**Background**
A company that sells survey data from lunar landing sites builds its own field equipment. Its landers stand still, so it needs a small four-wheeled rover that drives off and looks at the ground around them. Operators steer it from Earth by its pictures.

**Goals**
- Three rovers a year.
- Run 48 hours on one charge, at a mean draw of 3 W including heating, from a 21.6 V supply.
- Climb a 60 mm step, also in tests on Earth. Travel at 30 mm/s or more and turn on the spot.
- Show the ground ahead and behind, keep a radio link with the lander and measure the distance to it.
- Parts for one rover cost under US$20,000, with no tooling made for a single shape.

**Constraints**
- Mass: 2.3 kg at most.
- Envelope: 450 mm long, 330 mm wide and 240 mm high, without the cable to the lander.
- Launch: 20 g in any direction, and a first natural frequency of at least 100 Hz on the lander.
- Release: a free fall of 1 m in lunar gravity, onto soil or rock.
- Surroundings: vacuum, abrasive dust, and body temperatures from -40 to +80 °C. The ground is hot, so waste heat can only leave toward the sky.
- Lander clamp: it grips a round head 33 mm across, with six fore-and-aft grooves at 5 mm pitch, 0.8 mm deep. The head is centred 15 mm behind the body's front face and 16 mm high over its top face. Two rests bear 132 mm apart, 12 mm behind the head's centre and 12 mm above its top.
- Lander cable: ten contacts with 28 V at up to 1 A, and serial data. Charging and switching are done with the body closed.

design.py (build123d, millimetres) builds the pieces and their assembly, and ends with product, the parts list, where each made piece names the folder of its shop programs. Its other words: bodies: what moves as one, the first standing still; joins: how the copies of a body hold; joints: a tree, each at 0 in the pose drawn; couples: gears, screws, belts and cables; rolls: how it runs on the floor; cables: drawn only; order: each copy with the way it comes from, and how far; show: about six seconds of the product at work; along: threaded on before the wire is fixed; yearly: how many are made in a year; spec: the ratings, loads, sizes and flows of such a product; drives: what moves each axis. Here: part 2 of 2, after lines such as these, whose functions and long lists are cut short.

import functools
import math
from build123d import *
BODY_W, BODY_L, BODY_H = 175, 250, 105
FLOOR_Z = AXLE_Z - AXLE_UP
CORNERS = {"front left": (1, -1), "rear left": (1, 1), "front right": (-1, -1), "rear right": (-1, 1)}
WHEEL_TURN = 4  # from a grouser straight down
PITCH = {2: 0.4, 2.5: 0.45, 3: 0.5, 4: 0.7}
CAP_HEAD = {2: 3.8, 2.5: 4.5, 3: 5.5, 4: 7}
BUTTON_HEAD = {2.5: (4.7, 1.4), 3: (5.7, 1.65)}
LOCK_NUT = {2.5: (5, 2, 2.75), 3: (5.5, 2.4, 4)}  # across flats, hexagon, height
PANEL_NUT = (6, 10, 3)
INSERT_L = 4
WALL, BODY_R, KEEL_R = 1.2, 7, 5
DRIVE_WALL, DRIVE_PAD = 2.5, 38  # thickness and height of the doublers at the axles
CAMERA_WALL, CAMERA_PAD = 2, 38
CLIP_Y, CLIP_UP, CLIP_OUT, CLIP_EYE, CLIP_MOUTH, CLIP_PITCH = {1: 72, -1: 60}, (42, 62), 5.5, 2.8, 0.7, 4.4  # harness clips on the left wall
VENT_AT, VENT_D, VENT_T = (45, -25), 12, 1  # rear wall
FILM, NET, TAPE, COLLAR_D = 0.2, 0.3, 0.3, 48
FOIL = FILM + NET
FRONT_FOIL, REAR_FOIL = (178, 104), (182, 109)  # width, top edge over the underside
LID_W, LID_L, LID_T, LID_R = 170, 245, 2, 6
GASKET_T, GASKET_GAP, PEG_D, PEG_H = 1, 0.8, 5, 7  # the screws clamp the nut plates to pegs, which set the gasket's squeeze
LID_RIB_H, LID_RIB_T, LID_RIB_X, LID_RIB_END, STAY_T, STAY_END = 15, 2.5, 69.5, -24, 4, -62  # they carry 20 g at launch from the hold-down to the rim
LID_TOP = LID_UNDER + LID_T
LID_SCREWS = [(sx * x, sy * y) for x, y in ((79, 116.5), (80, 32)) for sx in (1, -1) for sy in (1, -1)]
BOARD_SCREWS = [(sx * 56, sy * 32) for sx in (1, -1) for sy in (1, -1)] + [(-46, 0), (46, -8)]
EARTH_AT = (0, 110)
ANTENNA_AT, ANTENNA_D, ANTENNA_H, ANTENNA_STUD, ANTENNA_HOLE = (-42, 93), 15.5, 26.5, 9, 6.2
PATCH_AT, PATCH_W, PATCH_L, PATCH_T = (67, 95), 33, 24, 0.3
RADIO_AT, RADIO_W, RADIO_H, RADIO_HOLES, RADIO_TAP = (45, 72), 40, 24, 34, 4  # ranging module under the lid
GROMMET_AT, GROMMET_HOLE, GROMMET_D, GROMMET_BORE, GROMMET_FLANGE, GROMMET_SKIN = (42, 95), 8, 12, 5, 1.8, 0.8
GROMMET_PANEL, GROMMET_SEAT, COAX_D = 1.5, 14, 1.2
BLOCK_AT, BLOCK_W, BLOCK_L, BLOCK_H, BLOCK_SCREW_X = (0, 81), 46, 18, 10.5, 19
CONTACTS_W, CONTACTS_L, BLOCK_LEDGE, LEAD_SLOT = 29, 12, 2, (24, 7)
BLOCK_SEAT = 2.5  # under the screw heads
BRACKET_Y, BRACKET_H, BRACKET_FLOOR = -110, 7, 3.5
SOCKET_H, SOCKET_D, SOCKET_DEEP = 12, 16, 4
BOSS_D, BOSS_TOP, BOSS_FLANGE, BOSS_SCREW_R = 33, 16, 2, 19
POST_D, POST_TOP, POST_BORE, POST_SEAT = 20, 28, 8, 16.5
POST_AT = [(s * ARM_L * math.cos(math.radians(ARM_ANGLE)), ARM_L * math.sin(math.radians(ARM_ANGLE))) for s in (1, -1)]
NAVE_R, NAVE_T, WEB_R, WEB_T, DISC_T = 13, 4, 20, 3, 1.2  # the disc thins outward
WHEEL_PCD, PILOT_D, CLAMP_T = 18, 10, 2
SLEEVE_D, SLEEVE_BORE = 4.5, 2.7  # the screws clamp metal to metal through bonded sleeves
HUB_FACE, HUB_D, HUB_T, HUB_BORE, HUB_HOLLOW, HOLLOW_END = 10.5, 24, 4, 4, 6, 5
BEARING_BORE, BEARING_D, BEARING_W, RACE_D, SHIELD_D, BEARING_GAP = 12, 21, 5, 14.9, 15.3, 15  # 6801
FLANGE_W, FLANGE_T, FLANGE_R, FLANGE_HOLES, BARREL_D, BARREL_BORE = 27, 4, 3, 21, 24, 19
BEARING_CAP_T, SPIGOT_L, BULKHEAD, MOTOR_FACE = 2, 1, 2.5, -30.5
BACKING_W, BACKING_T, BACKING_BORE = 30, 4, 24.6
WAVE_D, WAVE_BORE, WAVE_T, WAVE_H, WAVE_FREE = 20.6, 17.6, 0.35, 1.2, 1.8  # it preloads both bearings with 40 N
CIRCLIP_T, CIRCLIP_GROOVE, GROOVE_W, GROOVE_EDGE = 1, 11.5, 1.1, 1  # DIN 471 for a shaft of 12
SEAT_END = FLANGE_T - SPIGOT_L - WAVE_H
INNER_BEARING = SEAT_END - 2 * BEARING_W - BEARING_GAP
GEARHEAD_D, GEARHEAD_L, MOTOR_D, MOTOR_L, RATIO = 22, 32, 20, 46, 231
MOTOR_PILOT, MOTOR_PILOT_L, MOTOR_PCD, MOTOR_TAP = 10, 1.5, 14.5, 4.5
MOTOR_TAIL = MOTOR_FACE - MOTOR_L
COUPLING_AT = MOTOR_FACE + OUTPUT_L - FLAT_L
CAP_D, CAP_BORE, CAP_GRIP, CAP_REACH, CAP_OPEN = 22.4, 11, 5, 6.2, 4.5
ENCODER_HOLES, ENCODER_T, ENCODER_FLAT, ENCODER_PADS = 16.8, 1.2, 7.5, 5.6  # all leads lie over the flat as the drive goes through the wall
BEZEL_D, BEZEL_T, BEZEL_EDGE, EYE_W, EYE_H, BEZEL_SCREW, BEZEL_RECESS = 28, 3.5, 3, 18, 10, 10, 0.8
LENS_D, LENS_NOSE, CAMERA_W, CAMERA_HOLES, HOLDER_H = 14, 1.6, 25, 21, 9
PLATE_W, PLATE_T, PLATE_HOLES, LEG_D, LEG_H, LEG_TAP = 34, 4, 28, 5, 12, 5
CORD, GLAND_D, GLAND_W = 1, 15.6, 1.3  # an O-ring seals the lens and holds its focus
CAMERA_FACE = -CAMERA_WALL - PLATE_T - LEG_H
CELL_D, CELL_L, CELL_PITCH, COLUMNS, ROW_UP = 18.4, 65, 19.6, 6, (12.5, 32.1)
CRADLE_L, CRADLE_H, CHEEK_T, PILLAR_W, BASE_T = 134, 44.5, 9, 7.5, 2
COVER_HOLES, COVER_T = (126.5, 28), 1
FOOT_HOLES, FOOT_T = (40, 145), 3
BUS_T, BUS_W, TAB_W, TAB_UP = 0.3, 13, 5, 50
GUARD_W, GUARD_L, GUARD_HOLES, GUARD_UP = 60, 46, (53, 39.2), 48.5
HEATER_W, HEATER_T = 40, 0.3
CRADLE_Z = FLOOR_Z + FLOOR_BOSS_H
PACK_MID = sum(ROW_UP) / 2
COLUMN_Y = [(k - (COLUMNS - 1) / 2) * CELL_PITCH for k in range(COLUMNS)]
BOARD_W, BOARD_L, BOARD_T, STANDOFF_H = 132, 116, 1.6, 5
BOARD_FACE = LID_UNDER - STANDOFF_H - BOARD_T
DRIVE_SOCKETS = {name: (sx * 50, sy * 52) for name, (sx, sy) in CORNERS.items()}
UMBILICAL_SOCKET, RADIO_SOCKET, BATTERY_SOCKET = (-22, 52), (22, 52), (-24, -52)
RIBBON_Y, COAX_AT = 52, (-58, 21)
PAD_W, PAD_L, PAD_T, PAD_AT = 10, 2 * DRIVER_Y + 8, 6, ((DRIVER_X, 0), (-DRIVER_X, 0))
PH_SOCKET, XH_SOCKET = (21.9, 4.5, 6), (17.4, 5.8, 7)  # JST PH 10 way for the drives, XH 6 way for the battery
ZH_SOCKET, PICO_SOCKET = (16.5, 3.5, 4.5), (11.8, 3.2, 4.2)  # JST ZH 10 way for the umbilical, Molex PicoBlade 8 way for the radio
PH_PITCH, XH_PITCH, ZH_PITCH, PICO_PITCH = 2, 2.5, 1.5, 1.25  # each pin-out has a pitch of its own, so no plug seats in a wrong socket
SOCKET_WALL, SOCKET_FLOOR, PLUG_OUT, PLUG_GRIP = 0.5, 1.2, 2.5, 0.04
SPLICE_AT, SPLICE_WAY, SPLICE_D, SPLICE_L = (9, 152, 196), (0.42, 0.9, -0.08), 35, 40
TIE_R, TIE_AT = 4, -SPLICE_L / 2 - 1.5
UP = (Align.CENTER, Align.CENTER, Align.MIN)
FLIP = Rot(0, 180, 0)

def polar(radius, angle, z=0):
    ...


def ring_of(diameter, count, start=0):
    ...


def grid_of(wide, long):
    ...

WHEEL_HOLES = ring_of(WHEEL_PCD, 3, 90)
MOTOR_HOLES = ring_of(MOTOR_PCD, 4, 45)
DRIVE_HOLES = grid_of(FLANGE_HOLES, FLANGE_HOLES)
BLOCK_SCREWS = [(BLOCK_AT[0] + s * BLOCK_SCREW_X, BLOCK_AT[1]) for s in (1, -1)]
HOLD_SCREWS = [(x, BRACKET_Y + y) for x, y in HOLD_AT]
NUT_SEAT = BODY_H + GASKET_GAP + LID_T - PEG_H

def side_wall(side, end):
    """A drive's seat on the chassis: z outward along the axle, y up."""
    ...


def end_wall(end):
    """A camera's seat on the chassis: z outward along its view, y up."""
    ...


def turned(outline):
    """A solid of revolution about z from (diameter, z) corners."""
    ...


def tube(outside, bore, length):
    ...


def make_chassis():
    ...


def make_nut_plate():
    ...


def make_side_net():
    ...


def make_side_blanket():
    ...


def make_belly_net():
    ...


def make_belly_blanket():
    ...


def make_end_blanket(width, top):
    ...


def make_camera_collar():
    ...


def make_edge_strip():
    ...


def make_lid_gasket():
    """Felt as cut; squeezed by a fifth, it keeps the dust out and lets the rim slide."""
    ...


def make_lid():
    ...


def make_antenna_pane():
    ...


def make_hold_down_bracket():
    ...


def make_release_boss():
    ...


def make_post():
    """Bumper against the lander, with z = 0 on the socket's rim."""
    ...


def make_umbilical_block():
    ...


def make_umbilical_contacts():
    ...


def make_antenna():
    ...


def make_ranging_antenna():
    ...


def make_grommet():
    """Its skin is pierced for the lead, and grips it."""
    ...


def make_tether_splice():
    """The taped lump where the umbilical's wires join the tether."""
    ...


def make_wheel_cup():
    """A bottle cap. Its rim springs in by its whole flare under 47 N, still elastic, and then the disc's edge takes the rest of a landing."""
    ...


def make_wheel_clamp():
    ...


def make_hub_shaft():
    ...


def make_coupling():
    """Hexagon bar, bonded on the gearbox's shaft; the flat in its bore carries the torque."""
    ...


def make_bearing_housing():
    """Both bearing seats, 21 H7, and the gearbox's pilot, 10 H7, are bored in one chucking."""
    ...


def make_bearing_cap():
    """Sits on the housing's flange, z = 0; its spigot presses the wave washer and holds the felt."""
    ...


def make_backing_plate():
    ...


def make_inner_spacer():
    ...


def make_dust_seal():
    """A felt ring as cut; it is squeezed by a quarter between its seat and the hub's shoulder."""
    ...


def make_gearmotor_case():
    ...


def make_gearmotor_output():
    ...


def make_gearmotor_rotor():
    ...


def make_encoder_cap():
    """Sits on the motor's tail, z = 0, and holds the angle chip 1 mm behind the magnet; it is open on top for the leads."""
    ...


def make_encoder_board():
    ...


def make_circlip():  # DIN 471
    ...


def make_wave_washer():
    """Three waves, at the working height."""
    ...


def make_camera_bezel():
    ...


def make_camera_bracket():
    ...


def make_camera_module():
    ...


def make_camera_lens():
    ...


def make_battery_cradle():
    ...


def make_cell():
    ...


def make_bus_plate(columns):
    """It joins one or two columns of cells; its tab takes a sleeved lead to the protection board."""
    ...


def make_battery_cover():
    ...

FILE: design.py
def make_battery_heater():
    """A film that drapes over the upper cells; z = 0 is their axes."""
    sag = 0.75 * CELL_D / 2
    with BuildPart() as heater:
        with BuildSketch(Plane.YZ):
            with Locations([(y, 0) for y in COLUMN_Y]):
                Circle(CELL_D / 2 + HEATER_T)
            with Locations((0, sag)):
                Rectangle((COLUMNS - 1) * CELL_PITCH, HEATER_T, align=(Align.CENTER, Align.MIN))
                Rectangle(CRADLE_L, CELL_D, align=(Align.CENTER, Align.MAX), mode=Mode.SUBTRACT)
            with Locations([(y, 0) for y in COLUMN_Y]):
                Circle(CELL_D / 2, mode=Mode.SUBTRACT)
        extrude(amount=HEATER_W / 2, both=True)
    return heater.part


def make_protection_board():
    with BuildPart() as board:
        with BuildSketch():
            RectangleRounded(GUARD_W, GUARD_L, 2)
            with Locations(grid_of(*GUARD_HOLES)):
                Circle(1.1, mode=Mode.SUBTRACT)
        extrude(amount=BOARD_T)
        with Locations((0, 0, BOARD_T)):
            with GridLocations(10, 0, 4, 1):  # cut-off transistors
                Box(6.5, 6, 2.3, align=UP)
            with Locations((0, 12)):  # cell monitor
                Box(10, 6, 1.2, align=UP)
    return board.part


# ---------------------------------------------------------------- electronics

def make_main_board():
    """Lies parts down, turned over about y."""
    with BuildPart() as board:
        with BuildSketch():
            RectangleRounded(BOARD_W, BOARD_L, 4)
            with Locations([(-x, y) for x, y in BOARD_SCREWS]):
                Circle(1.1, mode=Mode.SUBTRACT)
        extrude(amount=BOARD_T)
    return board.part


def make_thermal_pad():
    """Soft gap filler as cut; the board squeezes it to the standoffs' height."""
    with BuildPart() as pad:
        with BuildSketch():
            RectangleRounded(PAD_W, PAD_L, 2)
        extrude(amount=PAD_T)
    return pad.part


def make_socket(size):
    long, wide, high = size
    with BuildPart() as socket:
        Box(long, wide, high, align=UP)
        with Locations((0, 0, SOCKET_FLOOR)):
            Box(long - 2 * SOCKET_WALL, wide - 2 * SOCKET_WALL, high, align=UP, mode=Mode.SUBTRACT)
            Box(long / 2, wide, high, align=(Align.CENTER, Align.MIN, Align.MIN), mode=Mode.SUBTRACT)  # keyway
    return socket.part


def make_plug(size):
    long, wide, high = size
    with BuildPart() as plug:
        with Locations((0, 0, SOCKET_FLOOR)):
            Box(long - 2 * SOCKET_WALL + PLUG_GRIP, wide - 2 * SOCKET_WALL + PLUG_GRIP, high - SOCKET_FLOOR, align=UP)
            Box(long / 2 - 0.2, wide / 2, high - SOCKET_FLOOR, align=(Align.CENTER, Align.MIN, Align.MIN))  # key
        with Locations((0, 0, high)):
            Box(long, wide, PLUG_OUT, align=UP)
    return plug.part


def make_ranging_module():
    with BuildPart() as module:
        with BuildSketch():
            RectangleRounded(RADIO_W, RADIO_H, 2)
            with Locations(ring_of(RADIO_HOLES, 2)):
                Circle(1.1, mode=Mode.SUBTRACT)
        extrude(amount=BOARD_T)
        with Locations((0, -2, BOARD_T)):
            Box(22, 14, 3, align=UP)
    return module.part


# ---------------------------------------------------------------- standard parts

def socket_screw(outline, size):
    """A turned screw with a hexagon socket in its top."""
    with BuildPart() as screw:
        add(turned(outline))
        with BuildSketch(Plane.XY.offset(outline[-1][1])):
            RegularPolygon(0.33 * size, 6, major_radius=False)
        extrude(amount=-0.4 * size, mode=Mode.SUBTRACT)
    return screw.part


def make_cap_screw(size, length):  # ISO 4762
    head = CAP_HEAD[size]
    return socket_screw([(0, -length), (size, -length), (size, 0), (head, 0), (head, size), (0, size)], size)


def make_button_screw(size, length):  # ISO 7380
    head, high = BUTTON_HEAD[size]
    return socket_screw([(0, -length), (size, -length), (size, 0), (head, 0), (0.9 * head, 0.4 * high), (0.45 * head, high), (0, high)], size)


def make_sunk_screw(size, length):  # ISO 10642
    head = 2.24 * size
    return socket_screw([(0, -length), (size, -length), (size, (size - head) / 2), (head, 0), (0, 0)], size)


def make_hexagon(bore, across, height):
    with BuildPart() as nut:
        with BuildSketch():
            RegularPolygon(across / 2, 6, major_radius=False)
            Circle(bore / 2, mode=Mode.SUBTRACT)
        extrude(amount=height)
    return nut.part


def make_lock_nut(size):  # ISO 10511
    across, hexagon, height = LOCK_NUT[size]
    with BuildPart() as nut:
        add(make_hexagon(size, across, hexagon))
        add(turned([(size, hexagon), (0.94 * across, hexagon), (0.8 * across, height), (size, height)]))
    return nut.part


def make_o_ring(bore, cord):
    with BuildPart() as ring:
        Torus((bore + cord) / 2, cord / 2)
    return ring.part


def make_insert(size):
    return turned([(size, 0), (size + 1, 0), (size + 1, -INSERT_L), (size, -INSERT_L)])


def make_vent_filter():
    return turned([(0, 0), (VENT_D, 0), (VENT_D, -VENT_T), (0, -VENT_T)])


# ---------------------------------------------------------------- places

CHASSIS = Pos(0, 0, FLOOR_Z)
DRIVE = {name: CHASSIS * side_wall(*corner).location for name, corner in CORNERS.items()}
HUB = {name: DRIVE[name] * Rot(0, 0, WHEEL_TURN) for name in CORNERS}
DRIVES, HUBS = list(DRIVE.values()), list(HUB.values())
ENDS = FRONT, REAR = [CHASSIS * end_wall(end).location for end in (-1, 1)]
LID = Pos(0, 0, LID_TOP)
BRACKET = LID * Pos(0, BRACKET_Y)
PACK = Pos(0, 0, CRADLE_Z)
PACK_SIDES = [PACK * Plane((s * CELL_L / 2, 0, PACK_MID), x_dir=(0, s, 0), z_dir=(s, 0, 0)).location for s in (1, -1)]
ENCODER_FACE = MOTOR_TAIL - CAP_REACH
RADIO = LID * Pos(*RADIO_AT, -PEG_H) * FLIP
BEZEL_SEAT = FOIL + FILM + TAPE
SPLICE = Plane(SPLICE_AT, z_dir=SPLICE_WAY).location


def spread(frames, holes, z):
    """A place at each hole of each frame."""
    return [frame * Pos(x, y, z) for frame in frames for x, y in holes]


def under_board(x, y):
    return Pos(x, y, BOARD_FACE) * FLIP


if __name__ == "__main__":
    side_net, side_blanket, collar, edge_strip = make_side_net(), make_side_blanket(), make_camera_collar(), make_edge_strip()
    cup, clamp, sleeve, nut_plate = make_wheel_cup(), make_wheel_clamp(), tube(SLEEVE_D, SLEEVE_BORE, NAVE_T), make_nut_plate()
    hub, housing, bearing_cap, backing, seal = make_hub_shaft(), make_bearing_housing(), make_bearing_cap(), make_backing_plate(), make_dust_seal()
    outer_ring, inner_ring = tube(BEARING_D, SHIELD_D, BEARING_W), tube(RACE_D, BEARING_BORE, BEARING_W)
    inner_spacer, wave_washer, circlip, coupling = make_inner_spacer(), make_wave_washer(), make_circlip(), make_coupling()
    case, output, rotor, cap, encoder = make_gearmotor_case(), make_gearmotor_output(), make_gearmotor_rotor(), make_encoder_cap(), make_encoder_board()
    bezel, camera_bracket, camera, lens, post = make_camera_bezel(), make_camera_bracket(), make_camera_module(), make_camera_lens(), make_post()
    cell, bus, end_bus, cover, pad = make_cell(), make_bus_plate(2), make_bus_plate(1), make_battery_cover(), make_thermal_pad()
    socket, plug, standoff = make_socket(PH_SOCKET), make_plug(PH_SOCKET), make_hexagon(2, 4, STANDOFF_H)
    insert_2, insert_3, lens_seal = make_insert(2), make_insert(3), make_o_ring(LENS_D, CORD)
    cap_screw, button_screw, sunk_screw, nut = (functools.cache(f) for f in (make_cap_screw, make_button_screw, make_sunk_screw, make_lock_nut))
    bearings_at, encoder_holes = (SEAT_END - BEARING_W, INNER_BEARING), ring_of(ENCODER_HOLES, 2)
    assembly = Compound(children=[
        CHASSIS * make_chassis(),  # Chassis-1
        *[p * nut_plate for p in spread([CHASSIS], LID_SCREWS, NUT_SEAT)],  # Nut plate
        *[p * insert_3 for p in spread([PACK], grid_of(*FOOT_HOLES), 0)],  # Floor insert
        REAR * Pos(*VENT_AT, -WALL) * make_vent_filter(),  # Vent filter-1
        CHASSIS * make_belly_net(),  # Belly net-1
        *[CHASSIS * Rot(0, 0, turn) * side_net for turn in (0, 180)],  # Side net
        CHASSIS * make_belly_blanket(),  # Belly blanket-1
        *[CHASSIS * Rot(0, 0, turn) * side_blanket for turn in (0, 180)],  # Side blanket
        FRONT * make_end_blanket(*FRONT_FOIL),  # Front blanket-1
        REAR * make_end_blanket(*REAR_FOIL),  # Rear blanket-1
        *[end * Pos(0, 0, FOIL + FILM) * collar for end in ENDS],  # Camera collar
        *[end * edge_strip for end in ENDS],  # Edge strip
        *[d * Pos(0, 0, -DRIVE_WALL) * backing for d in DRIVES],  # Backing plate
        *[d * housing for d in DRIVES],  # Bearing housing
        *[d * Pos(0, 0, FLANGE_T) * bearing_cap for d in DRIVES],  # Bearing cap
        *[p * button_screw(2.5, 12) for p in spread(DRIVES, DRIVE_HOLES, FLANGE_T + BEARING_CAP_T)],  # Housing screw
        *[d * Pos(0, 0, FLANGE_T - SPIGOT_L) * seal for d in DRIVES],  # Dust seal
        *[d * Pos(0, 0, SEAT_END) * wave_washer for d in DRIVES],  # Wave washer
        *[d * Pos(0, 0, z) * outer_ring for d in DRIVES for z in bearings_at],  # Bearing outer ring
        *[h * Pos(0, 0, z) * inner_ring for h in HUBS for z in bearings_at],  # Bearing inner ring
        *[h * Pos(0, 0, INNER_BEARING + BEARING_W) * inner_spacer for h in HUBS],  # Inner spacer
        *[h * hub for h in HUBS],  # Hub shaft
        *[h * Pos(0, 0, INNER_BEARING - CIRCLIP_T) * circlip for h in HUBS],  # Circlip
        *[h * Pos(0, 0, COUPLING_AT) * coupling for h in HUBS],  # Coupling
        *[d * Pos(0, 0, MOTOR_FACE) * case for d in DRIVES],  # Gearmotor case
        *[h * Pos(0, 0, MOTOR_FACE) * output for h in HUBS],  # Gearmotor output
        *[d * Pos(0, 0, MOTOR_FACE) * rotor for d in DRIVES],  # Gearmotor rotor
        *[p * cap_screw(2, 6) for p in spread(DRIVES, MOTOR_HOLES, MOTOR_FACE + BULKHEAD)],  # Motor screw
        *[d * Pos(0, 0, MOTOR_TAIL) * cap for d in DRIVES],  # Encoder cap
        *[p * FLIP * insert_2 for p in spread(DRIVES, encoder_holes, ENCODER_FACE)],  # Encoder insert
        *[d * Pos(0, 0, ENCODER_FACE - ENCODER_T) * encoder for d in DRIVES],  # Encoder board
        *[p * FLIP * cap_screw(2, 5) for p in spread(DRIVES, encoder_holes, ENCODER_FACE - ENCODER_T)],  # Encoder screw
        *[h * Pos(0, 0, HUB_FACE) * cup for h in HUBS],  # Wheel cup
        *[p * sleeve for p in spread(HUBS, WHEEL_HOLES, HUB_FACE)],  # Wheel sleeve
        *[h * Pos(0, 0, HUB_FACE + NAVE_T) * clamp for h in HUBS],  # Wheel clamp
        *[p * button_screw(2.5, 10) for p in spread(HUBS, WHEEL_HOLES, HUB_FACE + NAVE_T + CLAMP_T)],  # Wheel screw
        *[end * Pos(0, 0, -CAMERA_WALL) * camera_bracket for end in ENDS],  # Camera bracket
        *[p * sunk_screw(2, 6) for p in spread(ENDS, grid_of(PLATE_HOLES, PLATE_HOLES), FOIL)],  # Bracket screw
        *[end * Pos(0, 0, CAMERA_FACE) * camera for end in ENDS],  # Camera module
        *[end * Pos(0, 0, CAMERA_FACE) * lens for end in ENDS],  # Camera lens
        *[end * Pos(0, 0, -CAMERA_WALL - GLAND_W / 2) * lens_seal for end in ENDS],  # Lens seal
        *[p * FLIP * cap_screw(2, 5) for p in spread(ENDS, grid_of(CAMERA_HOLES, CAMERA_HOLES), CAMERA_FACE - BOARD_T)],  # Camera screw
        *[end * Pos(0, 0, BEZEL_SEAT) * bezel for end in ENDS],  # Camera bezel
        *[end * Pos(0, -BEZEL_SCREW, BEZEL_SEAT + BEZEL_T) * sunk_screw(2, 10) for end in ENDS],  # Bezel screw
        RADIO * make_ranging_module(),  # Ranging module-1
        *[p * cap_screw(2, 5) for p in spread([RADIO], ring_of(RADIO_HOLES, 2), BOARD_T)],  # Radio screw
        PACK * make_battery_cradle(),  # Battery cradle-1
        *[PACK * Pos(0, y, z) * Rot(0, 90 * (-1) ** k, 0) * Pos(0, 0, -CELL_L / 2) * cell for k, y in enumerate(COLUMN_Y) for z in ROW_UP],  # Cell
        *[PACK_SIDES[0] * Pos(k * CELL_PITCH, 0) * bus for k in (-1, 1)],  # Bus plate
        *[PACK_SIDES[1] * Pos(k * CELL_PITCH, 0) * bus for k in (2, 0, -2)],  # Bus plate
        *[PACK_SIDES[0] * Pos(y, 0) * end_bus for y in (COLUMN_Y[0], COLUMN_Y[-1])],  # End bus plate
        *[p * insert_2 for p in spread(PACK_SIDES, grid_of(*COVER_HOLES), BUS_T)],  # Cover insert
        *[side * Pos(0, 0, BUS_T) * cover for side in PACK_SIDES],  # Battery cover
        *[p * cap_screw(2, 5) for p in spread(PACK_SIDES, grid_of(*COVER_HOLES), BUS_T + COVER_T)],  # Cover screw
        PACK * Pos(0, 0, ROW_UP[1]) * make_battery_heater(),  # Battery heater-1
        *[p * insert_2 for p in spread([PACK], grid_of(*GUARD_HOLES), GUARD_UP)],  # Cradle insert
        PACK * Pos(0, 0, GUARD_UP) * make_protection_board(),  # Protection board-1
        *[p * cap_screw(2, 5) for p in spread([PACK], grid_of(*GUARD_HOLES), GUARD_UP + BOARD_T)],  # Protection screw
        *[p * cap_screw(3, 6) for p in spread([PACK], grid_of(*FOOT_HOLES), FOOT_T)],  # Cradle screw
        LID * Pos(0, 0, -LID_T) * make_lid_gasket(),  # Lid gasket-1
        LID * make_lid(),  # Lid-1
        *[p * sunk_screw(2, 10) for p in spread([LID], LID_SCREWS, 0)],  # Lid screw
        *[p * standoff for p in spread([LID], BOARD_SCREWS, -LID_T - STANDOFF_H)],  # Standoff
        *[p * sunk_screw(2, 4) for p in spread([LID], BOARD_SCREWS, 0)],  # Standoff screw
        *[p * pad for p in spread([LID], PAD_AT, -LID_T - PAD_T)],  # Thermal pad
        Pos(0, 0, BOARD_FACE + BOARD_T) * FLIP * make_main_board(),  # Main board-1
        *[under_board(*at) * cap_screw(2, 4) for at in BOARD_SCREWS],  # Board screw
        *[under_board(*at) * socket for at in DRIVE_SOCKETS.values()],  # Signal socket
        *[under_board(*at) * plug for at in DRIVE_SOCKETS.values()],  # Signal plug
        under_board(*UMBILICAL_SOCKET) * make_socket(ZH_SOCKET),  # Umbilical socket-1
        under_board(*UMBILICAL_SOCKET) * make_plug(ZH_SOCKET),  # Umbilical plug-1
        under_board(*RADIO_SOCKET) * make_socket(PICO_SOCKET),  # Radio socket-1
        under_board(*RADIO_SOCKET) * make_plug(PICO_SOCKET),  # Radio plug-1
        under_board(*BATTERY_SOCKET) * make_socket(XH_SOCKET),  # Battery socket-1
        under_board(*BATTERY_SOCKET) * make_plug(XH_SOCKET),  # Battery plug-1
        BRACKET * make_hold_down_bracket(),  # Hold-down bracket-1
        BRACKET * Pos(0, 0, BRACKET_FLOOR) * make_release_boss(),  # Release boss-1
        *[p * FLIP * cap_screw(4, 25) for p in spread([LID], HOLD_SCREWS, -LID_RIB_H)],  # Hold-down screw
        *[p * button_screw(2.5, 5) for p in spread([BRACKET], ring_of(2 * BOSS_SCREW_R, 2), BRACKET_FLOOR + BOSS_FLANGE)],  # Boss screw
        *[p * post for p in spread([BRACKET], POST_AT, SOCKET_H)],  # Post
        *[p * cap_screw(4, 25) for p in spread([BRACKET], POST_AT, POST_SEAT)],  # Post screw
        LID * Pos(*ANTENNA_AT) * make_antenna(),  # Antenna-1
        LID * Pos(*ANTENNA_AT, -LID_T) * FLIP * make_hexagon(*PANEL_NUT),  # Antenna nut-1
        LID * Pos(*PATCH_AT) * make_antenna_pane(),  # Antenna pane-1
        LID * Pos(*PATCH_AT) * make_ranging_antenna(),  # Ranging antenna-1
        LID * Pos(*GROMMET_AT, GROMMET_PANEL - LID_T) * make_grommet(),  # Grommet-1
        LID * Pos(*BLOCK_AT) * make_umbilical_block(),  # Umbilical block-1
        LID * Pos(*BLOCK_AT, BLOCK_LEDGE) * make_umbilical_contacts(),  # Umbilical contacts-1
        *[p * cap_screw(2.5, 8) for p in spread([LID], BLOCK_SCREWS, BLOCK_SEAT)],  # Block screw
        *[p * FLIP * nut(2.5) for p in spread([LID], BLOCK_SCREWS, -LID_T)],  # Block nut
        LID * Pos(*EARTH_AT, 0) * tube(7, 3.2, 0.5),  # Earth washer-1
        LID * Pos(*EARTH_AT, 0.5) * cap_screw(3, 8),  # Earth screw-1
        LID * Pos(*EARTH_AT, -LID_T) * FLIP * nut(3),  # Earth nut-1

        SPLICE * make_tether_splice(),  # Tether splice-1
    ])


# ---------------------------------------------------------------- product

def made(name, material, finish, **more):
    return {name: {"folder": name.lower().replace(" ", "_").replace("-", "_"), "material": material, "finish": finish, **more}}


def bought(name, what, material=None, finish=None, grams=None, **more):
    return {name: {"bought": what, **{k: v for k, v in (("material", material), ("finish", finish), ("grams", grams)) if v}, **more}}


def thread(size, pitch, start, end, male=False):
    return {"male": male, "d": size, "pitch": pitch, "from": list(start), "to": list(end)}


def copies(name, count, group=0):
    """The copies of a piece that belong to one drive, camera or side."""
    return [f"{name}-{group * count + k + 1}" for k in range(count)]


def put(names, way, travel=30, **more):
    return {"put": [names] if isinstance(names, str) else names, "from": list(way), "travel": travel, **more}


def spot(place, *at):
    return [round(v, 2) for v in (place * Pos(*at)).position]


ALUMINIUM, AMBER, CARBON = "aluminium 6061-T6", "#b8780a plastic", "#2c2f35 plastic"
GEARMOTOR = "brushless motor 12 V 0.8 A with winding thermistor and planetary gearbox 231:1, 22 mm, 1.2 N m"
# Screws without a lock nut are set with thread lock.
STANDARD = {
    "Floor insert": "INSERT M3x4", "Encoder insert": "INSERT M2x4", "Cover insert": "INSERT M2x4", "Cradle insert": "INSERT M2x4",
    "Housing screw": "ISO7380 M2.5x12", "Bearing outer ring": "BEARING 6801", "Bearing inner ring": "BEARING 6801", "Motor screw": "ISO4762 M2x6",
    "Encoder screw": "ISO4762 M2x5", "Wheel screw": "ISO7380 M2.5x10", "Bracket screw": "ISO10642 M2x6", "Camera screw": "ISO4762 M2x5",
    "Bezel screw": "ISO10642 M2x10", "Radio screw": "ISO4762 M2x5", "Cover screw": "ISO4762 M2x5", "Protection screw": "ISO4762 M2x5",
    "Cradle screw": "ISO4762 M3x6", "Lid screw": "ISO10642 M2x10", "Standoff screw": "ISO10642 M2x4", "Board screw": "ISO4762 M2x4",
    "Hold-down screw": "ISO4762 M4x25", "Boss screw": "ISO7380 M2.5x5", "Post screw": "ISO4762 M4x25", "Antenna nut": "ISO4035 M6x0.75",
    "Block screw": "ISO4762 M2.5x8", "Block nut": "ISO10511 M2.5", "Earth washer": "ISO7089 M3", "Earth screw": "ISO4762 M3x8", "Earth nut": "ISO10511 M3"}
PIECES = {
    **made("Chassis", "PA12", "#1b1c1e plastic"),
    **made("Nut plate", "aluminium 7075-T6", "aluminium"),
    **made("Belly net", "fabric", "white fabric"),
    **made("Side net", "fabric", "white fabric"),
    **made("Belly blanket", "PET", AMBER, flexible=True),
    **made("Side blanket", "PET", AMBER, flexible=True),
    **made("Front blanket", "PET", AMBER, flexible=True),
    **made("Rear blanket", "PET", AMBER, flexible=True),
    **made("Camera collar", "PET", "#a5620c plastic", flexible=True),
    **made("Edge strip", "PET", "#a39a78 plastic", flexible=True),
    **made("Backing plate", ALUMINIUM, "aluminium"),
    **made("Bearing housing", ALUMINIUM, "aluminium"),
    **made("Bearing cap", ALUMINIUM, "aluminium"),
    **made("Dust seal", "felt", "white felt"),
    **made("Inner spacer", ALUMINIUM, "aluminium"),
    **made("Hub shaft", "aluminium 7075-T6", "aluminium"),
    **made("Coupling", "stainless steel 303", "stainless steel"),
    **made("Encoder cap", "PA12", "black plastic"),
    **made("Encoder board", "FR4", "green plastic"),
    **made("Wheel cup", "PA12", CARBON),
    **made("Wheel clamp", ALUMINIUM, "black anodised aluminium"),
    **made("Camera bracket", ALUMINIUM, "aluminium"),
    **made("Camera bezel", ALUMINIUM, "#8d9094 anodised aluminium"),
    **made("Battery cradle", "PA12", "white plastic"),
    **made("Bus plate", "nickel silver", "nickel"),
    **made("End bus plate", "nickel silver", "nickel"),
    **made("Battery cover", "phenolic laminate", "#b9b57f plastic"),
    **made("Lid gasket", "felt", "black felt"),
    **made("Antenna pane", "phenolic laminate", "#b9b57f plastic"),
    **made("Lid", ALUMINIUM, "polished aluminium"),
    **made("Thermal pad", "silicone", "#7f93b0 rubber"),
    **made("Main board", "FR4", "green plastic"),
    **made("Hold-down bracket", "aluminium 7075-T6", "aluminium"),
    **made("Release boss", "aluminium 7075-T6", "aluminium"),
    **made("Post", "phenolic laminate", "#a3a887 plastic"),
    **made("Umbilical block", "PA12", "#d6d3b8 plastic"),
    **{name: {"bought": what, "finish": "brass" if "INSERT" in what else "stainless steel"} for name, what in STANDARD.items()},
    **bought("Vent filter", "sintered mesh vent disc 12 x 1, 10 micron", "stainless steel 316", "stainless steel", 0.5),
    **bought("Gearmotor case", GEARMOTOR, "stainless steel 304", "stainless steel", 84, threads=[thread(2, PITCH[2], (x, y, 0), (x, y, -MOTOR_TAP)) for x, y in MOTOR_HOLES]),
    **bought("Gearmotor output", GEARMOTOR, "stainless steel 420", "steel", 4.4),
    **bought("Gearmotor rotor", GEARMOTOR, "stainless steel 420", "steel", 0.8),
    **bought("Wave washer", f"wave spring washer for bearing 6801, {WAVE_D} x {WAVE_BORE} x {WAVE_T}, free height {WAVE_FREE}, 40 N", "stainless spring steel 301",
             "stainless steel", 0.25, flexible=True),
    **bought("Circlip", "shaft circlip DIN 471 12 x 1, groove 11.5 x 1.1", "spring steel", "blackened spring steel", 0.5),
    **bought("Wheel sleeve", "aluminium round spacer M2.5 x 4, plain, outside 4.5", ALUMINIUM, "aluminium", 0.11),
    **bought("Camera module", "board camera 3 megapixel, parallel output, 3.3 V 0.3 W, M12 holder", "FR4", "black plastic", 6,
             threads=[thread(12, 0.5, (0, 0, HOLDER_H), (0, 0, 1))]),
    **bought("Camera lens", "wide-angle lens M12 x 0.5, f 2.8", "glass", "black plastic", 6, threads=[thread(12, 0.5, (0, 0, 4), (0, 0, 12), male=True)]),
    **bought("Lens seal", "ORING 14x1", "silicone", "black rubber"),
    **bought("Ranging module", "ultra-wideband ranging radio module 3.3 V 0.5 W", "FR4", "blue plastic", 6),
    **bought("Cell", "lithium-ion cell 18650, 3.6 V 3.5 Ah", "steel DC01", "#3f8f5f plastic", 47),  # sleeved, with an insulating ring round its button
    **bought("Battery heater", "polyimide film heater 28 V 5 W with thermostat, thermal fuse and thermistor", "PET", AMBER, 3, flexible=True),
    **bought("Protection board", "lithium-ion protection board 6S 22 V 8 A with balancer and thermistor", "FR4", "green plastic", 14),
    **bought("Standoff", "hexagon standoff M2 x 5, female-female, 4 across flats, brass", "brass C360", "brass", 0.5,
             threads=[thread(2, PITCH[2], (0, 0, 0), (0, 0, STANDOFF_H))]),
    **bought("Signal socket", "board header JST B10B-PH-K, 2 A", "PA6", "white plastic", 0.7),
    **bought("Signal plug", "crimp housing JST PHR-10, 2 A", "PA6", "white plastic", 0.6),
    **bought("Umbilical socket", "board header JST B10B-ZR, 1 A", "PA6", "white plastic", 0.4),
    **bought("Umbilical plug", "crimp housing JST ZHR-10, 1 A", "PA6", "white plastic", 0.3),
    **bought("Radio socket", "board header Molex PicoBlade 53047-0810, 1 A", "PA6", "white plastic", 0.25),
    **bought("Radio plug", "crimp housing Molex PicoBlade 51021-0800, 1 A", "PA6", "white plastic", 0.15),
    **bought("Battery socket", "board header JST B6B-XH-A, 3 A", "PA6", "white plastic", 0.8),
    **bought("Battery plug", "crimp housing JST XHP-6, 3 A", "PA6", "white plastic", 0.6),
    **bought("Antenna", "stub antenna 2.4 GHz, stud M6 x 0.75", "ABS", "black plastic", 9, threads=[thread(6, 0.75, (0, 0, 0), (0, 0, -ANTENNA_STUD), male=True)]),
    **bought("Ranging antenna", "self-adhesive film antenna 3 to 10 GHz, 33 x 24", "PET", "#23282b plastic", 1),
    **bought("Grommet", "rubber grommet, blind, for an 8 mm hole, 8 x 5, 1.5 mm panel", "rubber", "black rubber", 0.52),
    **bought("Umbilical contacts", "potted connector insert, 10 way, 3 A", "PBT-GF30", "#9c8a68 plastic", 5),
    **bought("Tether splice", "taped cable splice", "rubber", "#5c5350 plastic", 12)}  # taped by hand on the test tether, which hangs from above

UPWARD, DOWNWARD = (0, 0, 1), (0, 0, -1)
bodies, joints, couples, drives, joins, order = {"chassis": ["Chassis-1"]}, [], [], [], [], []

inside = lambda way, far: {"path": [[far * v for v in way], [0, 0, 120]]}
order += [{"put": ["Chassis-1"]}, put(copies("Floor insert", 4), UPWARD, 120), {"put": ["Vent filter-1"], **inside((0, -1, 0), 30)}]
order += [{"put": [name], "path": [[-math.copysign(14, x), 0, 0], [0, -math.copysign(12, y), 0], [0, 0, 20]]} for name, (x, y) in zip(copies("Nut plate", 8), LID_SCREWS)]
joins += [[name, "Chassis-1", "press"] for name in copies("Floor insert", 4)]  # all inserts are knurled and melted in
joins += [["Vent filter-1", "Chassis-1", "glue"]]

for k, (name, (side, end)) in enumerate(CORNERS.items()):
    one, some = (lambda piece: f"{piece}-{k + 1}"), (lambda piece, count: copies(piece, count, k))
    out, inward, wheel = (side, 0, 0), (-side, 0, 0), f"{name} wheel"
    motor = [one("Gearmotor case"), one("Gearmotor output"), one("Gearmotor rotor")]
    outer, inner = some("Bearing outer ring", 2), some("Bearing inner ring", 2)
    bodies[wheel] = [*map(one, ("Wheel cup", "Wheel clamp", "Hub shaft", "Inner spacer", "Circlip", "Coupling", "Gearmotor output")),
                     *some("Wheel sleeve", 3), *some("Wheel screw", 3), *inner]
    bodies[f"{name} rotor"] = [one("Gearmotor rotor")]
    joints += [{"name": wheel, "type": "hinge", "on": "chassis", "moves": wheel, "at": spot(DRIVE[name], 0, 0, 0), "axis": [1, 0, 0]},
               {"name": f"{name} rotor", "type": "hinge", "on": "chassis", "moves": f"{name} rotor", "at": spot(DRIVE[name], 0, 0, MOTOR_TAIL), "axis": [1, 0, 0]}]
    couples += [{"follows": f"{name} rotor", "drive": wheel, "ratio": RATIO, "between": [motor[2], motor[1]], "unit": True}]
    drives += [{"joint": wheel, "by": [motor[0], motor[2]], "rated": 1.2, "peak": 1.5, "speed": 165}]
    joins += [[one("Coupling"), motor[1], "glue"], [one("Encoder cap"), motor[0], "glue"], [one("Dust seal"), one("Bearing cap"), "glue"],
              [one("Circlip"), one("Hub shaft"), "snap"], *[[i, one("Encoder cap"), "press"] for i in some("Encoder insert", 2)]]
    order += [
        {"put": [one("Backing plate")], "path": [[0, 0, BACKING_W + 2], [-side * 20, -end * 8, 0], [0, 0, 90]]},
        {"group": f"{name} gearmotor", "steps": [{"put": motor}, put(one("Coupling"), out, 15)]},
        {"group": f"{name} encoder", "steps": [{"put": [one("Encoder cap")]}, put(some("Encoder insert", 2), inward, 10), put(one("Encoder board"), inward, 10),
                                               put(some("Encoder screw", 2), inward, 10)]},
        {"group": f"{name} bearing cap", "steps": [{"put": [one("Bearing cap")]}, put(one("Dust seal"), inward, 10)]},
        {"group": f"{name} hub", "steps": [
            {"put": [one("Hub shaft")]}, put(f"@{name} bearing cap", inward, 40), put(one("Wave washer"), inward, 40), put([outer[0], inner[0]], inward, 40),
            put(one("Inner spacer"), inward), put([outer[1], inner[1]], inward), put(one("Circlip"), inward, 10)]},
        {"group": f"{name} drive", "steps": [
            {"put": [one("Bearing housing")]}, put(f"@{name} gearmotor", inward), put(some("Motor screw", 4), out, 45), put(f"@{name} encoder", inward, 15),
            put(f"@{name} hub", out, 40)]},  # the hub is turned until the hexagon enters
        put(f"@{name} drive", out, 95), put(some("Housing screw", 4), out, 20)]

for k, end in enumerate((-1, 1)):
    out, inward = (0, end, 0), (0, -end, 0)
    order += [{"group": f"camera {k + 1}", "steps": [{"put": [f"Camera bracket-{k + 1}"]}, put(f"Camera module-{k + 1}", inward, 20),
                                                    put(copies("Camera screw", 4, k), inward, 10), put(f"Camera lens-{k + 1}", out, 25),
                                                    put(f"Lens seal-{k + 1}", out, 10)]},
              {"put": [f"@camera {k + 1}"], **inside(inward, 25)}, put(copies("Bracket screw", 4, k), out, 10)]

BUS_COLUMNS = {"Bus plate-1": (1, 2), "Bus plate-2": (3, 4), "Bus plate-3": (0, 1), "Bus plate-4": (2, 3), "Bus plate-5": (4, 5), "End bus plate-1": (0,), "End bus plate-2": (5,)}
LEFT_PLATES, RIGHT_PLATES = ["End bus plate-1", "Bus plate-1", "Bus plate-2", "End bus plate-2"], ["Bus plate-3", "Bus plate-4", "Bus plate-5"]
joins += [[plate, cell_name, "weld"] for plate, columns in BUS_COLUMNS.items() for column in columns for cell_name in copies("Cell", 2, column)]
joins += [[name, "Battery cradle-1", "press"] for name in copies("Cover insert", 8) + copies("Cradle insert", 4)]
joins += [[name, "Battery cradle-1", "glue"] for name in copies("Cell", 2 * COLUMNS)]  # staked, so that the welds carry no weight
joins += [["Battery heater-1", f"Cell-{2 * column + 2}", "glue"] for column in range(COLUMNS)]
order += [{"group": "battery", "steps": [
    {"put": ["Battery cradle-1"]}, put(copies("Cradle insert", 4), UPWARD, 10), put(copies("Cover insert", 4, 0), (1, 0, 0), 10), put(copies("Cover insert", 4, 1), (-1, 0, 0), 10),
    put(copies("Cell", 2 * COLUMNS), (1, 0, 0), 70), put(LEFT_PLATES, (1, 0, 0), 10), put(RIGHT_PLATES, (-1, 0, 0), 10),
    put("Battery cover-1", (1, 0, 0), 10), put(copies("Cover screw", 4, 0), (1, 0, 0), 10), put("Battery cover-2", (-1, 0, 0), 10), put(copies("Cover screw", 4, 1), (-1, 0, 0), 10),
    put("Battery heater-1", UPWARD, 20), put("Protection board-1", UPWARD, 10), put(copies("Protection screw", 4), UPWARD, 10)]},
    put("@battery", UPWARD, 120), put(copies("Cradle screw", 4), UPWARD, 120)]

SOCKETS, PLUGS = ([*copies(f"Signal {half}", 4), f"Battery {half}-1", f"Umbilical {half}-1", f"Radio {half}-1"] for half in ("socket", "plug"))
joins += [[name, "Main board-1", "solder"] for name in SOCKETS] + [[a, b, "press"] for a, b in zip(PLUGS, SOCKETS)]
joins += [[name, "Lid-1", "glue"] for name in ("Antenna pane-1", "Ranging antenna-1", "Lid gasket-1")]
joins += [["Grommet-1", "Lid-1", "snap"], ["Umbilical contacts-1", "Umbilical block-1", "glue"]]
joins += [[name, "Lid-1", "glue"] for name in copies("Thermal pad", 2)]  # they cling by their own tack
order += [
    {"group": "hold-down", "steps": [{"put": ["Hold-down bracket-1"]}, put("Release boss-1", UPWARD, 15), put(copies("Boss screw", 2), UPWARD, 20),
                                     put(copies("Post", 2), UPWARD, 15)]},
    {"group": "board", "steps": [{"put": ["Main board-1"]}, put(SOCKETS, DOWNWARD, 10)]},
    {"group": "lid", "steps": [
        {"put": ["Lid-1"]}, put("@hold-down", UPWARD, 10), put(copies("Post screw", 2), UPWARD, 40), put(copies("Hold-down screw", 2), DOWNWARD, 30),
        put("Antenna-1", UPWARD, 15), put("Antenna nut-1", DOWNWARD, 15), put("Grommet-1", UPWARD, 10), put("Antenna pane-1", UPWARD, 10), put("Ranging antenna-1", UPWARD, 10),
        put("Umbilical block-1", UPWARD, 10), put("Umbilical contacts-1", UPWARD, 15), put(copies("Block screw", 2), UPWARD, 20), put(copies("Block nut", 2), DOWNWARD, 10),
        put("Earth washer-1", UPWARD, 10), put("Earth screw-1", UPWARD, 10), put("Earth nut-1", DOWNWARD, 10), put("Lid gasket-1", DOWNWARD, 25),
        put("Ranging module-1", DOWNWARD, 15), put(copies("Radio screw", 2), DOWNWARD, 15),
        put(copies("Standoff", 6), DOWNWARD, 15), put(copies("Standoff screw", 6), UPWARD, 10), put(copies("Thermal pad", 2), DOWNWARD, 15),
        put("@board", DOWNWARD, 20), put(copies("Board screw", 6), DOWNWARD, 15),
        put(PLUGS, DOWNWARD, 15)]},  # plugs and ribbons go in while the lid lies on its back beside the left rim; then it is turned over onto the box
    put("@lid", UPWARD, 40), put(copies("Lid screw", 8), UPWARD, 15)]
for layer in ("net", "blanket"):
    order += [put(f"Belly {layer}-1", DOWNWARD, 15), put(f"Side {layer}-1", UPWARD, 110), put(f"Side {layer}-2", UPWARD, 110)]
for net, film in (("Belly net-1", "Belly blanket-1"), *zip(copies("Side net", 2), copies("Side blanket", 2))):
    joins += [[net, "Chassis-1", "glue"], [film, net, "glue"]]  # taped along the hems only, so that the layers lie loose and peel off
for k, (panel, out) in enumerate((("Front blanket-1", (0, -1, 0)), ("Rear blanket-1", (0, 1, 0)))):
    strip, collar_name = f"Edge strip-{k + 1}", f"Camera collar-{k + 1}"
    joins += [[panel, other, "glue"] for other in ("Side blanket-1", "Side blanket-2", "Belly blanket-1", strip, collar_name)]
    order += [put(panel, out, 25), put(strip, out, 15), put(collar_name, out, 10), put(f"Camera bezel-{k + 1}", out, 10), put(f"Bezel screw-{k + 1}", out, 15)]

for k, (name, (side, end)) in enumerate(CORNERS.items()):
    out, sleeves = (side, 0, 0), copies("Wheel sleeve", 3, k)
    joins += [[sleeve_name, f"Wheel cup-{k + 1}", "glue"] for sleeve_name in sleeves]
    order += [{"group": f"{name} cup", "steps": [{"put": [f"Wheel cup-{k + 1}"]}, put(sleeves, out, 55)]},
              put(f"@{name} cup", out, 15), put(f"Wheel clamp-{k + 1}", out, 55), put(copies("Wheel screw", 3, k), out, 55)]
order += [put("Tether splice-1", UPWARD, 40)]


def cable(diameter, finish, *way):
    return {"d": diameter, "finish": finish, "through": [["chassis", [round(v, 2) for v in at], list(heading)] for at, heading in way]}


def on_splice(radius, angle, z, *heading):
    """A cable's point round the splice's axis; its heading is given outward, round and along."""
    way = Vector(heading).rotate(Axis.Z, angle).transform(Plane(SPLICE).reverse_transform, True)
    return spot(SPLICE, *polar(radius, angle, z)), [round(v, 3) for v in way]


# Supply rails, all from the main board
#   FEED  28 V, 1 A fuse: the lander's or the tether's, by the umbilical; it outbids a full pack for heater and logic, and charges the pack at 0.2 A
#   VBAT  21.6 V, 3 A at most: 6S2P pack through its protection board, the battery lead, a 3.15 A fuse and the battery switch, a latching transistor
#         that is open when the pack is plugged in, and that the umbilical's start and stop lines or the watchdog shut and open
#   +12V  12 V, 3.2 A at most: step-down converter for the four motors; the watchdog holds it off on loss of link or while the umbilical's safing loop is shut;
#         braking lifts it to the pack's voltage, and the pack takes the energy back
#   +3V3  3.3 V, 1 A: step-down converter for processors, cameras, encoders and radios
# Loads and inputs
#   each motor, 12 V 0.79 A: its own DRV8313 three-phase bridge, by the motor lead; it has no brake but its gearing and, under power, its shorted windings
#   each encoder, winding thermistor and motor current: timer and converter inputs of the main processor, by the encoder and motor leads
#   each camera: the camera logic and its frame buffer, by a 20-way ribbon;  ranging module: SPI, by the radio lead;  antenna: wireless module, by coaxial lead
#   heater, 5 W, and its thermistor: a transistor of the watchdog, by the heater lead;  feed, RS-422, safing loop, start and stop: the umbilical lead
#   each RS-422 pair is clamped to ground by a TVS array at the umbilical's socket
# Every lead from the box to the lid passes the left wall or hangs in a loop, so that the lid lies on its back beside the left rim with all of them plugged.
PLUG_Z, BATTERY_PLUG_Z, UMBILICAL_PLUG_Z, RADIO_PLUG_Z = (BOARD_FACE - size[2] - PLUG_OUT for size in (PH_SOCKET, XH_SOCKET, ZH_SOCKET, PICO_SOCKET))
GUARD_TOP = CRADLE_Z + GUARD_UP + BOARD_T
EYE_X = (BODY_W - WALL) / 2 + 1.8 - CLIP_OUT
WHITE, COAX, LEFT, RIGHT = "white plastic", "#6b4a32 plastic", (1, 0, 0), (-1, 0, 0)
cables = []
for name, (sx, sy) in CORNERS.items():  # five cores each from motor and encoder, drawn as three
    plug_x, plug_y = DRIVE_SOCKETS[name]
    motor_lead = (spot(DRIVE[name], 0, MOTOR_D / 2, MOTOR_TAIL + 2), 1, ("red plastic", "yellow plastic", "blue plastic"))
    encoder_lead = (spot(DRIVE[name], 0, ENCODER_PADS, ENCODER_FACE - ENCODER_T - 0.6), -1, (WHITE, "red plastic", "black plastic"))
    for (x, y, z), lane, finishes in (motor_lead, encoder_lead):
        for k, (finish, (u, v)) in enumerate(zip(finishes, ring_of(1.2, 3))):
            eye_y, land_x, high = sy * (CLIP_Y[sx] + lane * CLIP_PITCH / 2) + v, plug_x + 6 * lane + PH_PITCH * (1 - k), 122 - 3 * sx - 1.5 * lane + u
            start = (x + u * (lane > 0), y + 2 * v)
            across = [((38, eye_y, 140), UPWARD), ((20, eye_y, 152 + u), RIGHT), ((land_x + 14, (eye_y + plug_y) / 2, 152 + u), RIGHT)]
            cables += [cable(1, finish, ((*start, z), UPWARD), ((*start, 110), UPWARD), ((24, y + v, high), LEFT), ((50, sy * 85 + v, 114 + u - 2 * lane), (0.6, -sy, -0.5)),
                             ((70, eye_y, 102 - u), LEFT), *[((EYE_X + u, eye_y, FLOOR_Z + up), UPWARD) for up in CLIP_UP],
                             ((74, eye_y, 152 + u), RIGHT), ((64 - u, eye_y, 142), DOWNWARD),
                             *([(((64 + land_x) / 2, (eye_y + plug_y) / 2, 122 - u), (-0.6, -sy, 0)), ((land_x, plug_y, 143), UPWARD)] if sx > 0 else
                               [((51, eye_y, 110 - u), RIGHT), *across]), ((land_x, plug_y, PLUG_Z), UPWARD))]
for end, place in zip((-1, 1), ENDS):  # ribbons 10.5 wide, each drawn at its thickness
    cables += [cable(0.3, AMBER, (spot(place, 0, 6.5, CAMERA_FACE - BOARD_T - 1), UPWARD), ((0, end * 99, 161), (0, -end, 0)), ((0, end * 94, 150), DOWNWARD),
                     ((0, end * 90, 112), DOWNWARD), ((0, end * 81, 97), (0, -end, 0)), ((0, end * 72, 112), UPWARD), ((0, end * 74, 130), UPWARD),
                     ((0, end * 64, 139), (0, -end, 0)), ((0, end * 53, 147), UPWARD), ((0, end * 64, 155), (0, end, 0)), ((0, end * 74, 164), UPWARD),
                     ((0, end * (BOARD_L / 2 + 3), BOARD_FACE - 1), (0, -end, 0)), ((0, end * (RIBBON_Y + 3), BOARD_FACE - 1), (0, -end, 0)))]
TABS = [(1, COLUMN_Y[0]), (1, -CELL_PITCH), (1, CELL_PITCH), (1, COLUMN_Y[-1]), (-1, -2 * CELL_PITCH), (-1, 0), (-1, 2 * CELL_PITCH)]
for sx, y in TABS:
    outermost = abs(y) == COLUMN_Y[-1]
    cables += [cable(1.6 if outermost else 1, "black plastic" if y == COLUMN_Y[-1] else "red plastic", ((sx * (CELL_L + BUS_T) / 2, y, CRADLE_Z + TAB_UP), UPWARD),
                     ((sx * 27, 0.65 * y, GUARD_TOP + 10), (-sx, -y / 20, 0)), ((sx * 22, 0.2 * y, GUARD_TOP), DOWNWARD))]
for k, finish in enumerate(("red plastic", "black plastic")):
    cables += [cable(1.6, finish, ((-12 + 8 * k, -18, GUARD_TOP), UPWARD), ((12, -14 - 3 * k, 147), LEFT), ((46, -14 - 3 * k, 143), (1, 0, -0.5)), ((64, -24, 104 + 3 * k), (0, -1, -0.2)),
                     ((48, -35 + 3 * k, 144), (-1, 0, 0.6)), ((0, -44 + 3 * k, 149), (-1, -0.2, 0)),
                     ((BATTERY_SOCKET[0] + (1.5 + k) * XH_PITCH, BATTERY_SOCKET[1], BATTERY_PLUG_Z), UPWARD))]
for k in range(4):  # heater and thermistor
    x = -10 - k * XH_PITCH
    cables += [cable(1, WHITE, ((x, COLUMN_Y[0], CRADLE_Z + ROW_UP[1] + CELL_D / 2 + HEATER_T), UPWARD), ((8, -45 + k, 137), LEFT), ((38, -43 + k, 137), (1, 0, -0.2)),
                     ((56, -43 + k, 112), LEFT), ((68, -43 + k, 130), UPWARD), ((45, -45 + k, 152), RIGHT), ((-8, -49 + k, 146), RIGHT),
                     ((BATTERY_SOCKET[0] + (0.5 - k) * XH_PITCH, BATTERY_SOCKET[1], BATTERY_PLUG_Z), UPWARD))]
for k in range(-2, 3):  # five pairs to the umbilical and four to the ranging module, each drawn as one core
    cables += [cable(1.4, WHITE, ((BLOCK_AT[0] + 4 * k, BLOCK_AT[1], LID_TOP + BLOCK_LEDGE), DOWNWARD), ((BLOCK_AT[0] + 4 * k, BLOCK_AT[1], 172), DOWNWARD),
                     ((2.5 * k - 13, 66, 157), (-0.6, -0.8, 0)), ((UMBILICAL_SOCKET[0] + 2 * k * ZH_PITCH, UMBILICAL_SOCKET[1], UMBILICAL_PLUG_Z), UPWARD))]
for k in range(4):
    x = (2 * k - 3) * PICO_PITCH
    cables += [cable(1.4, WHITE, (spot(RADIO, 5 - x, 8, BOARD_T), DOWNWARD), ((31 + x, 66, 157), (-0.5, -0.8, 0)), ((RADIO_SOCKET[0] + x, RADIO_SOCKET[1], RADIO_PLUG_Z), UPWARD))]
cables += [
    cable(COAX_D, "black plastic", (spot(RADIO, -8, 8, BOARD_T), DOWNWARD), ((48, 87, 160), (-0.6, 0.8, 0)),
          ((*GROMMET_AT, 172), UPWARD), ((*GROMMET_AT, LID_TOP + 1.5), UPWARD),
          ((GROMMET_AT[0] + 5, GROMMET_AT[1], LID_TOP + 6), (1, 0, 0)), ((PATCH_AT[0] - 10, PATCH_AT[1], LID_TOP + PATCH_T), (1, 0, -0.3))),
    cable(COAX_D, COAX, ((*ANTENNA_AT, LID_TOP - ANTENNA_STUD), DOWNWARD), ((-40, 80, 160), (0, -1, 0)), ((-36, 50, 158), (0, -1, 0)), ((-50, 24, 160), (-1, -1, 0)),
          ((*COAX_AT, BOARD_FACE - 2), UPWARD)),
    cable(1.2, "green plastic", ((*EARTH_AT, LID_TOP - 7.5), DOWNWARD), ((20, 92, 164), (0.6, -0.8, 0)), ((37, 52, 166), (0.2, -1, 0)), ((48, 37, 163), (1, -0.5, 0)),
          ((*BOARD_SCREWS[0], BOARD_FACE - 2), UPWARD))]
for k, (x, y, rise) in enumerate(((-12, -2, 36), (-12, 2, 32), (-9, 2, 28), (-9, -2, 23), (-6, -2, 15), (-6, 2, 13), (-3, -2, 12), (-3, 2, 10), (0, -2, 9), (7, 2, 13))):
    lean = max(rise - 10, 0) * 0.7  # the long wires stand in high loops
    cables += [cable(1, WHITE, ((BLOCK_AT[0] + x, BLOCK_AT[1] + y, LID_TOP + BLOCK_H - 1), UPWARD),
                     ((BLOCK_AT[0] + x - lean, BLOCK_AT[1] + y + 9 + rise / 3, LID_TOP + BLOCK_H + rise), (0.15, 1, 0)),
                     (spot(SPLICE, *tuple(polar(2.8, 36 * k))[:2], -SPLICE_L / 2), SPLICE_WAY))]
cables += [cable(1.5, "red plastic", *[on_splice(TIE_R + 0.5, 90 * k, TIE_AT, 0, 1, 0) for k in range(5)])]  # a tie round the bundle
for finish, angle, reach, length in (("red plastic", -25, 35, 28), (WHITE, -35, 42, 47), (WHITE, 5, 30, 10), (WHITE, -60, 28, 15)):  # spare ends stand out from under it
    cables += [cable(1, finish, on_splice(TIE_R, angle, TIE_AT, 1, 0, 0.3), on_splice(SPLICE_D / 2 + 7, angle, -3, 0.5, 0, 1), on_splice(reach, angle, length, 0.3, 0, 1))]
cables += [cable(9, "#9a7d22 plastic", (spot(SPLICE, 0, 0, SPLICE_L / 2), SPLICE_WAY), ((50, 218, 184), (0.5, 1, -0.1)), ((44, 256, 193), (-0.6, 1, 0.4)), ((46, 295, 204), (0.6, 1, 0.2)))]

wheels = [f"{name} wheel" for name in CORNERS]
product = {
    "name": "Lunar rover",
    "yearly": 3,
    "pieces": PIECES,
    "bodies": bodies,
    "joins": joins,
    "joints": joints,
    "couples": couples,
    "drives": drives,
    "rolls": {"along": [0, -1, 0], "wheels": [[wheel, f"Wheel cup-{k + 1}"] for k, wheel in enumerate(wheels)]},
    "cables": cables,
    "order": order,
    "show": [{"move": {"roll": 600}, "seconds": 3.5}, {"move": {"roll": 0}, "seconds": 3.5}],
    "spec": {"grams": 2300, "volts": 21.6, "watts": 3, "run_hours": 48, "hot": {"Battery heater-1": 30}},  # watts: the mean over a mission
}
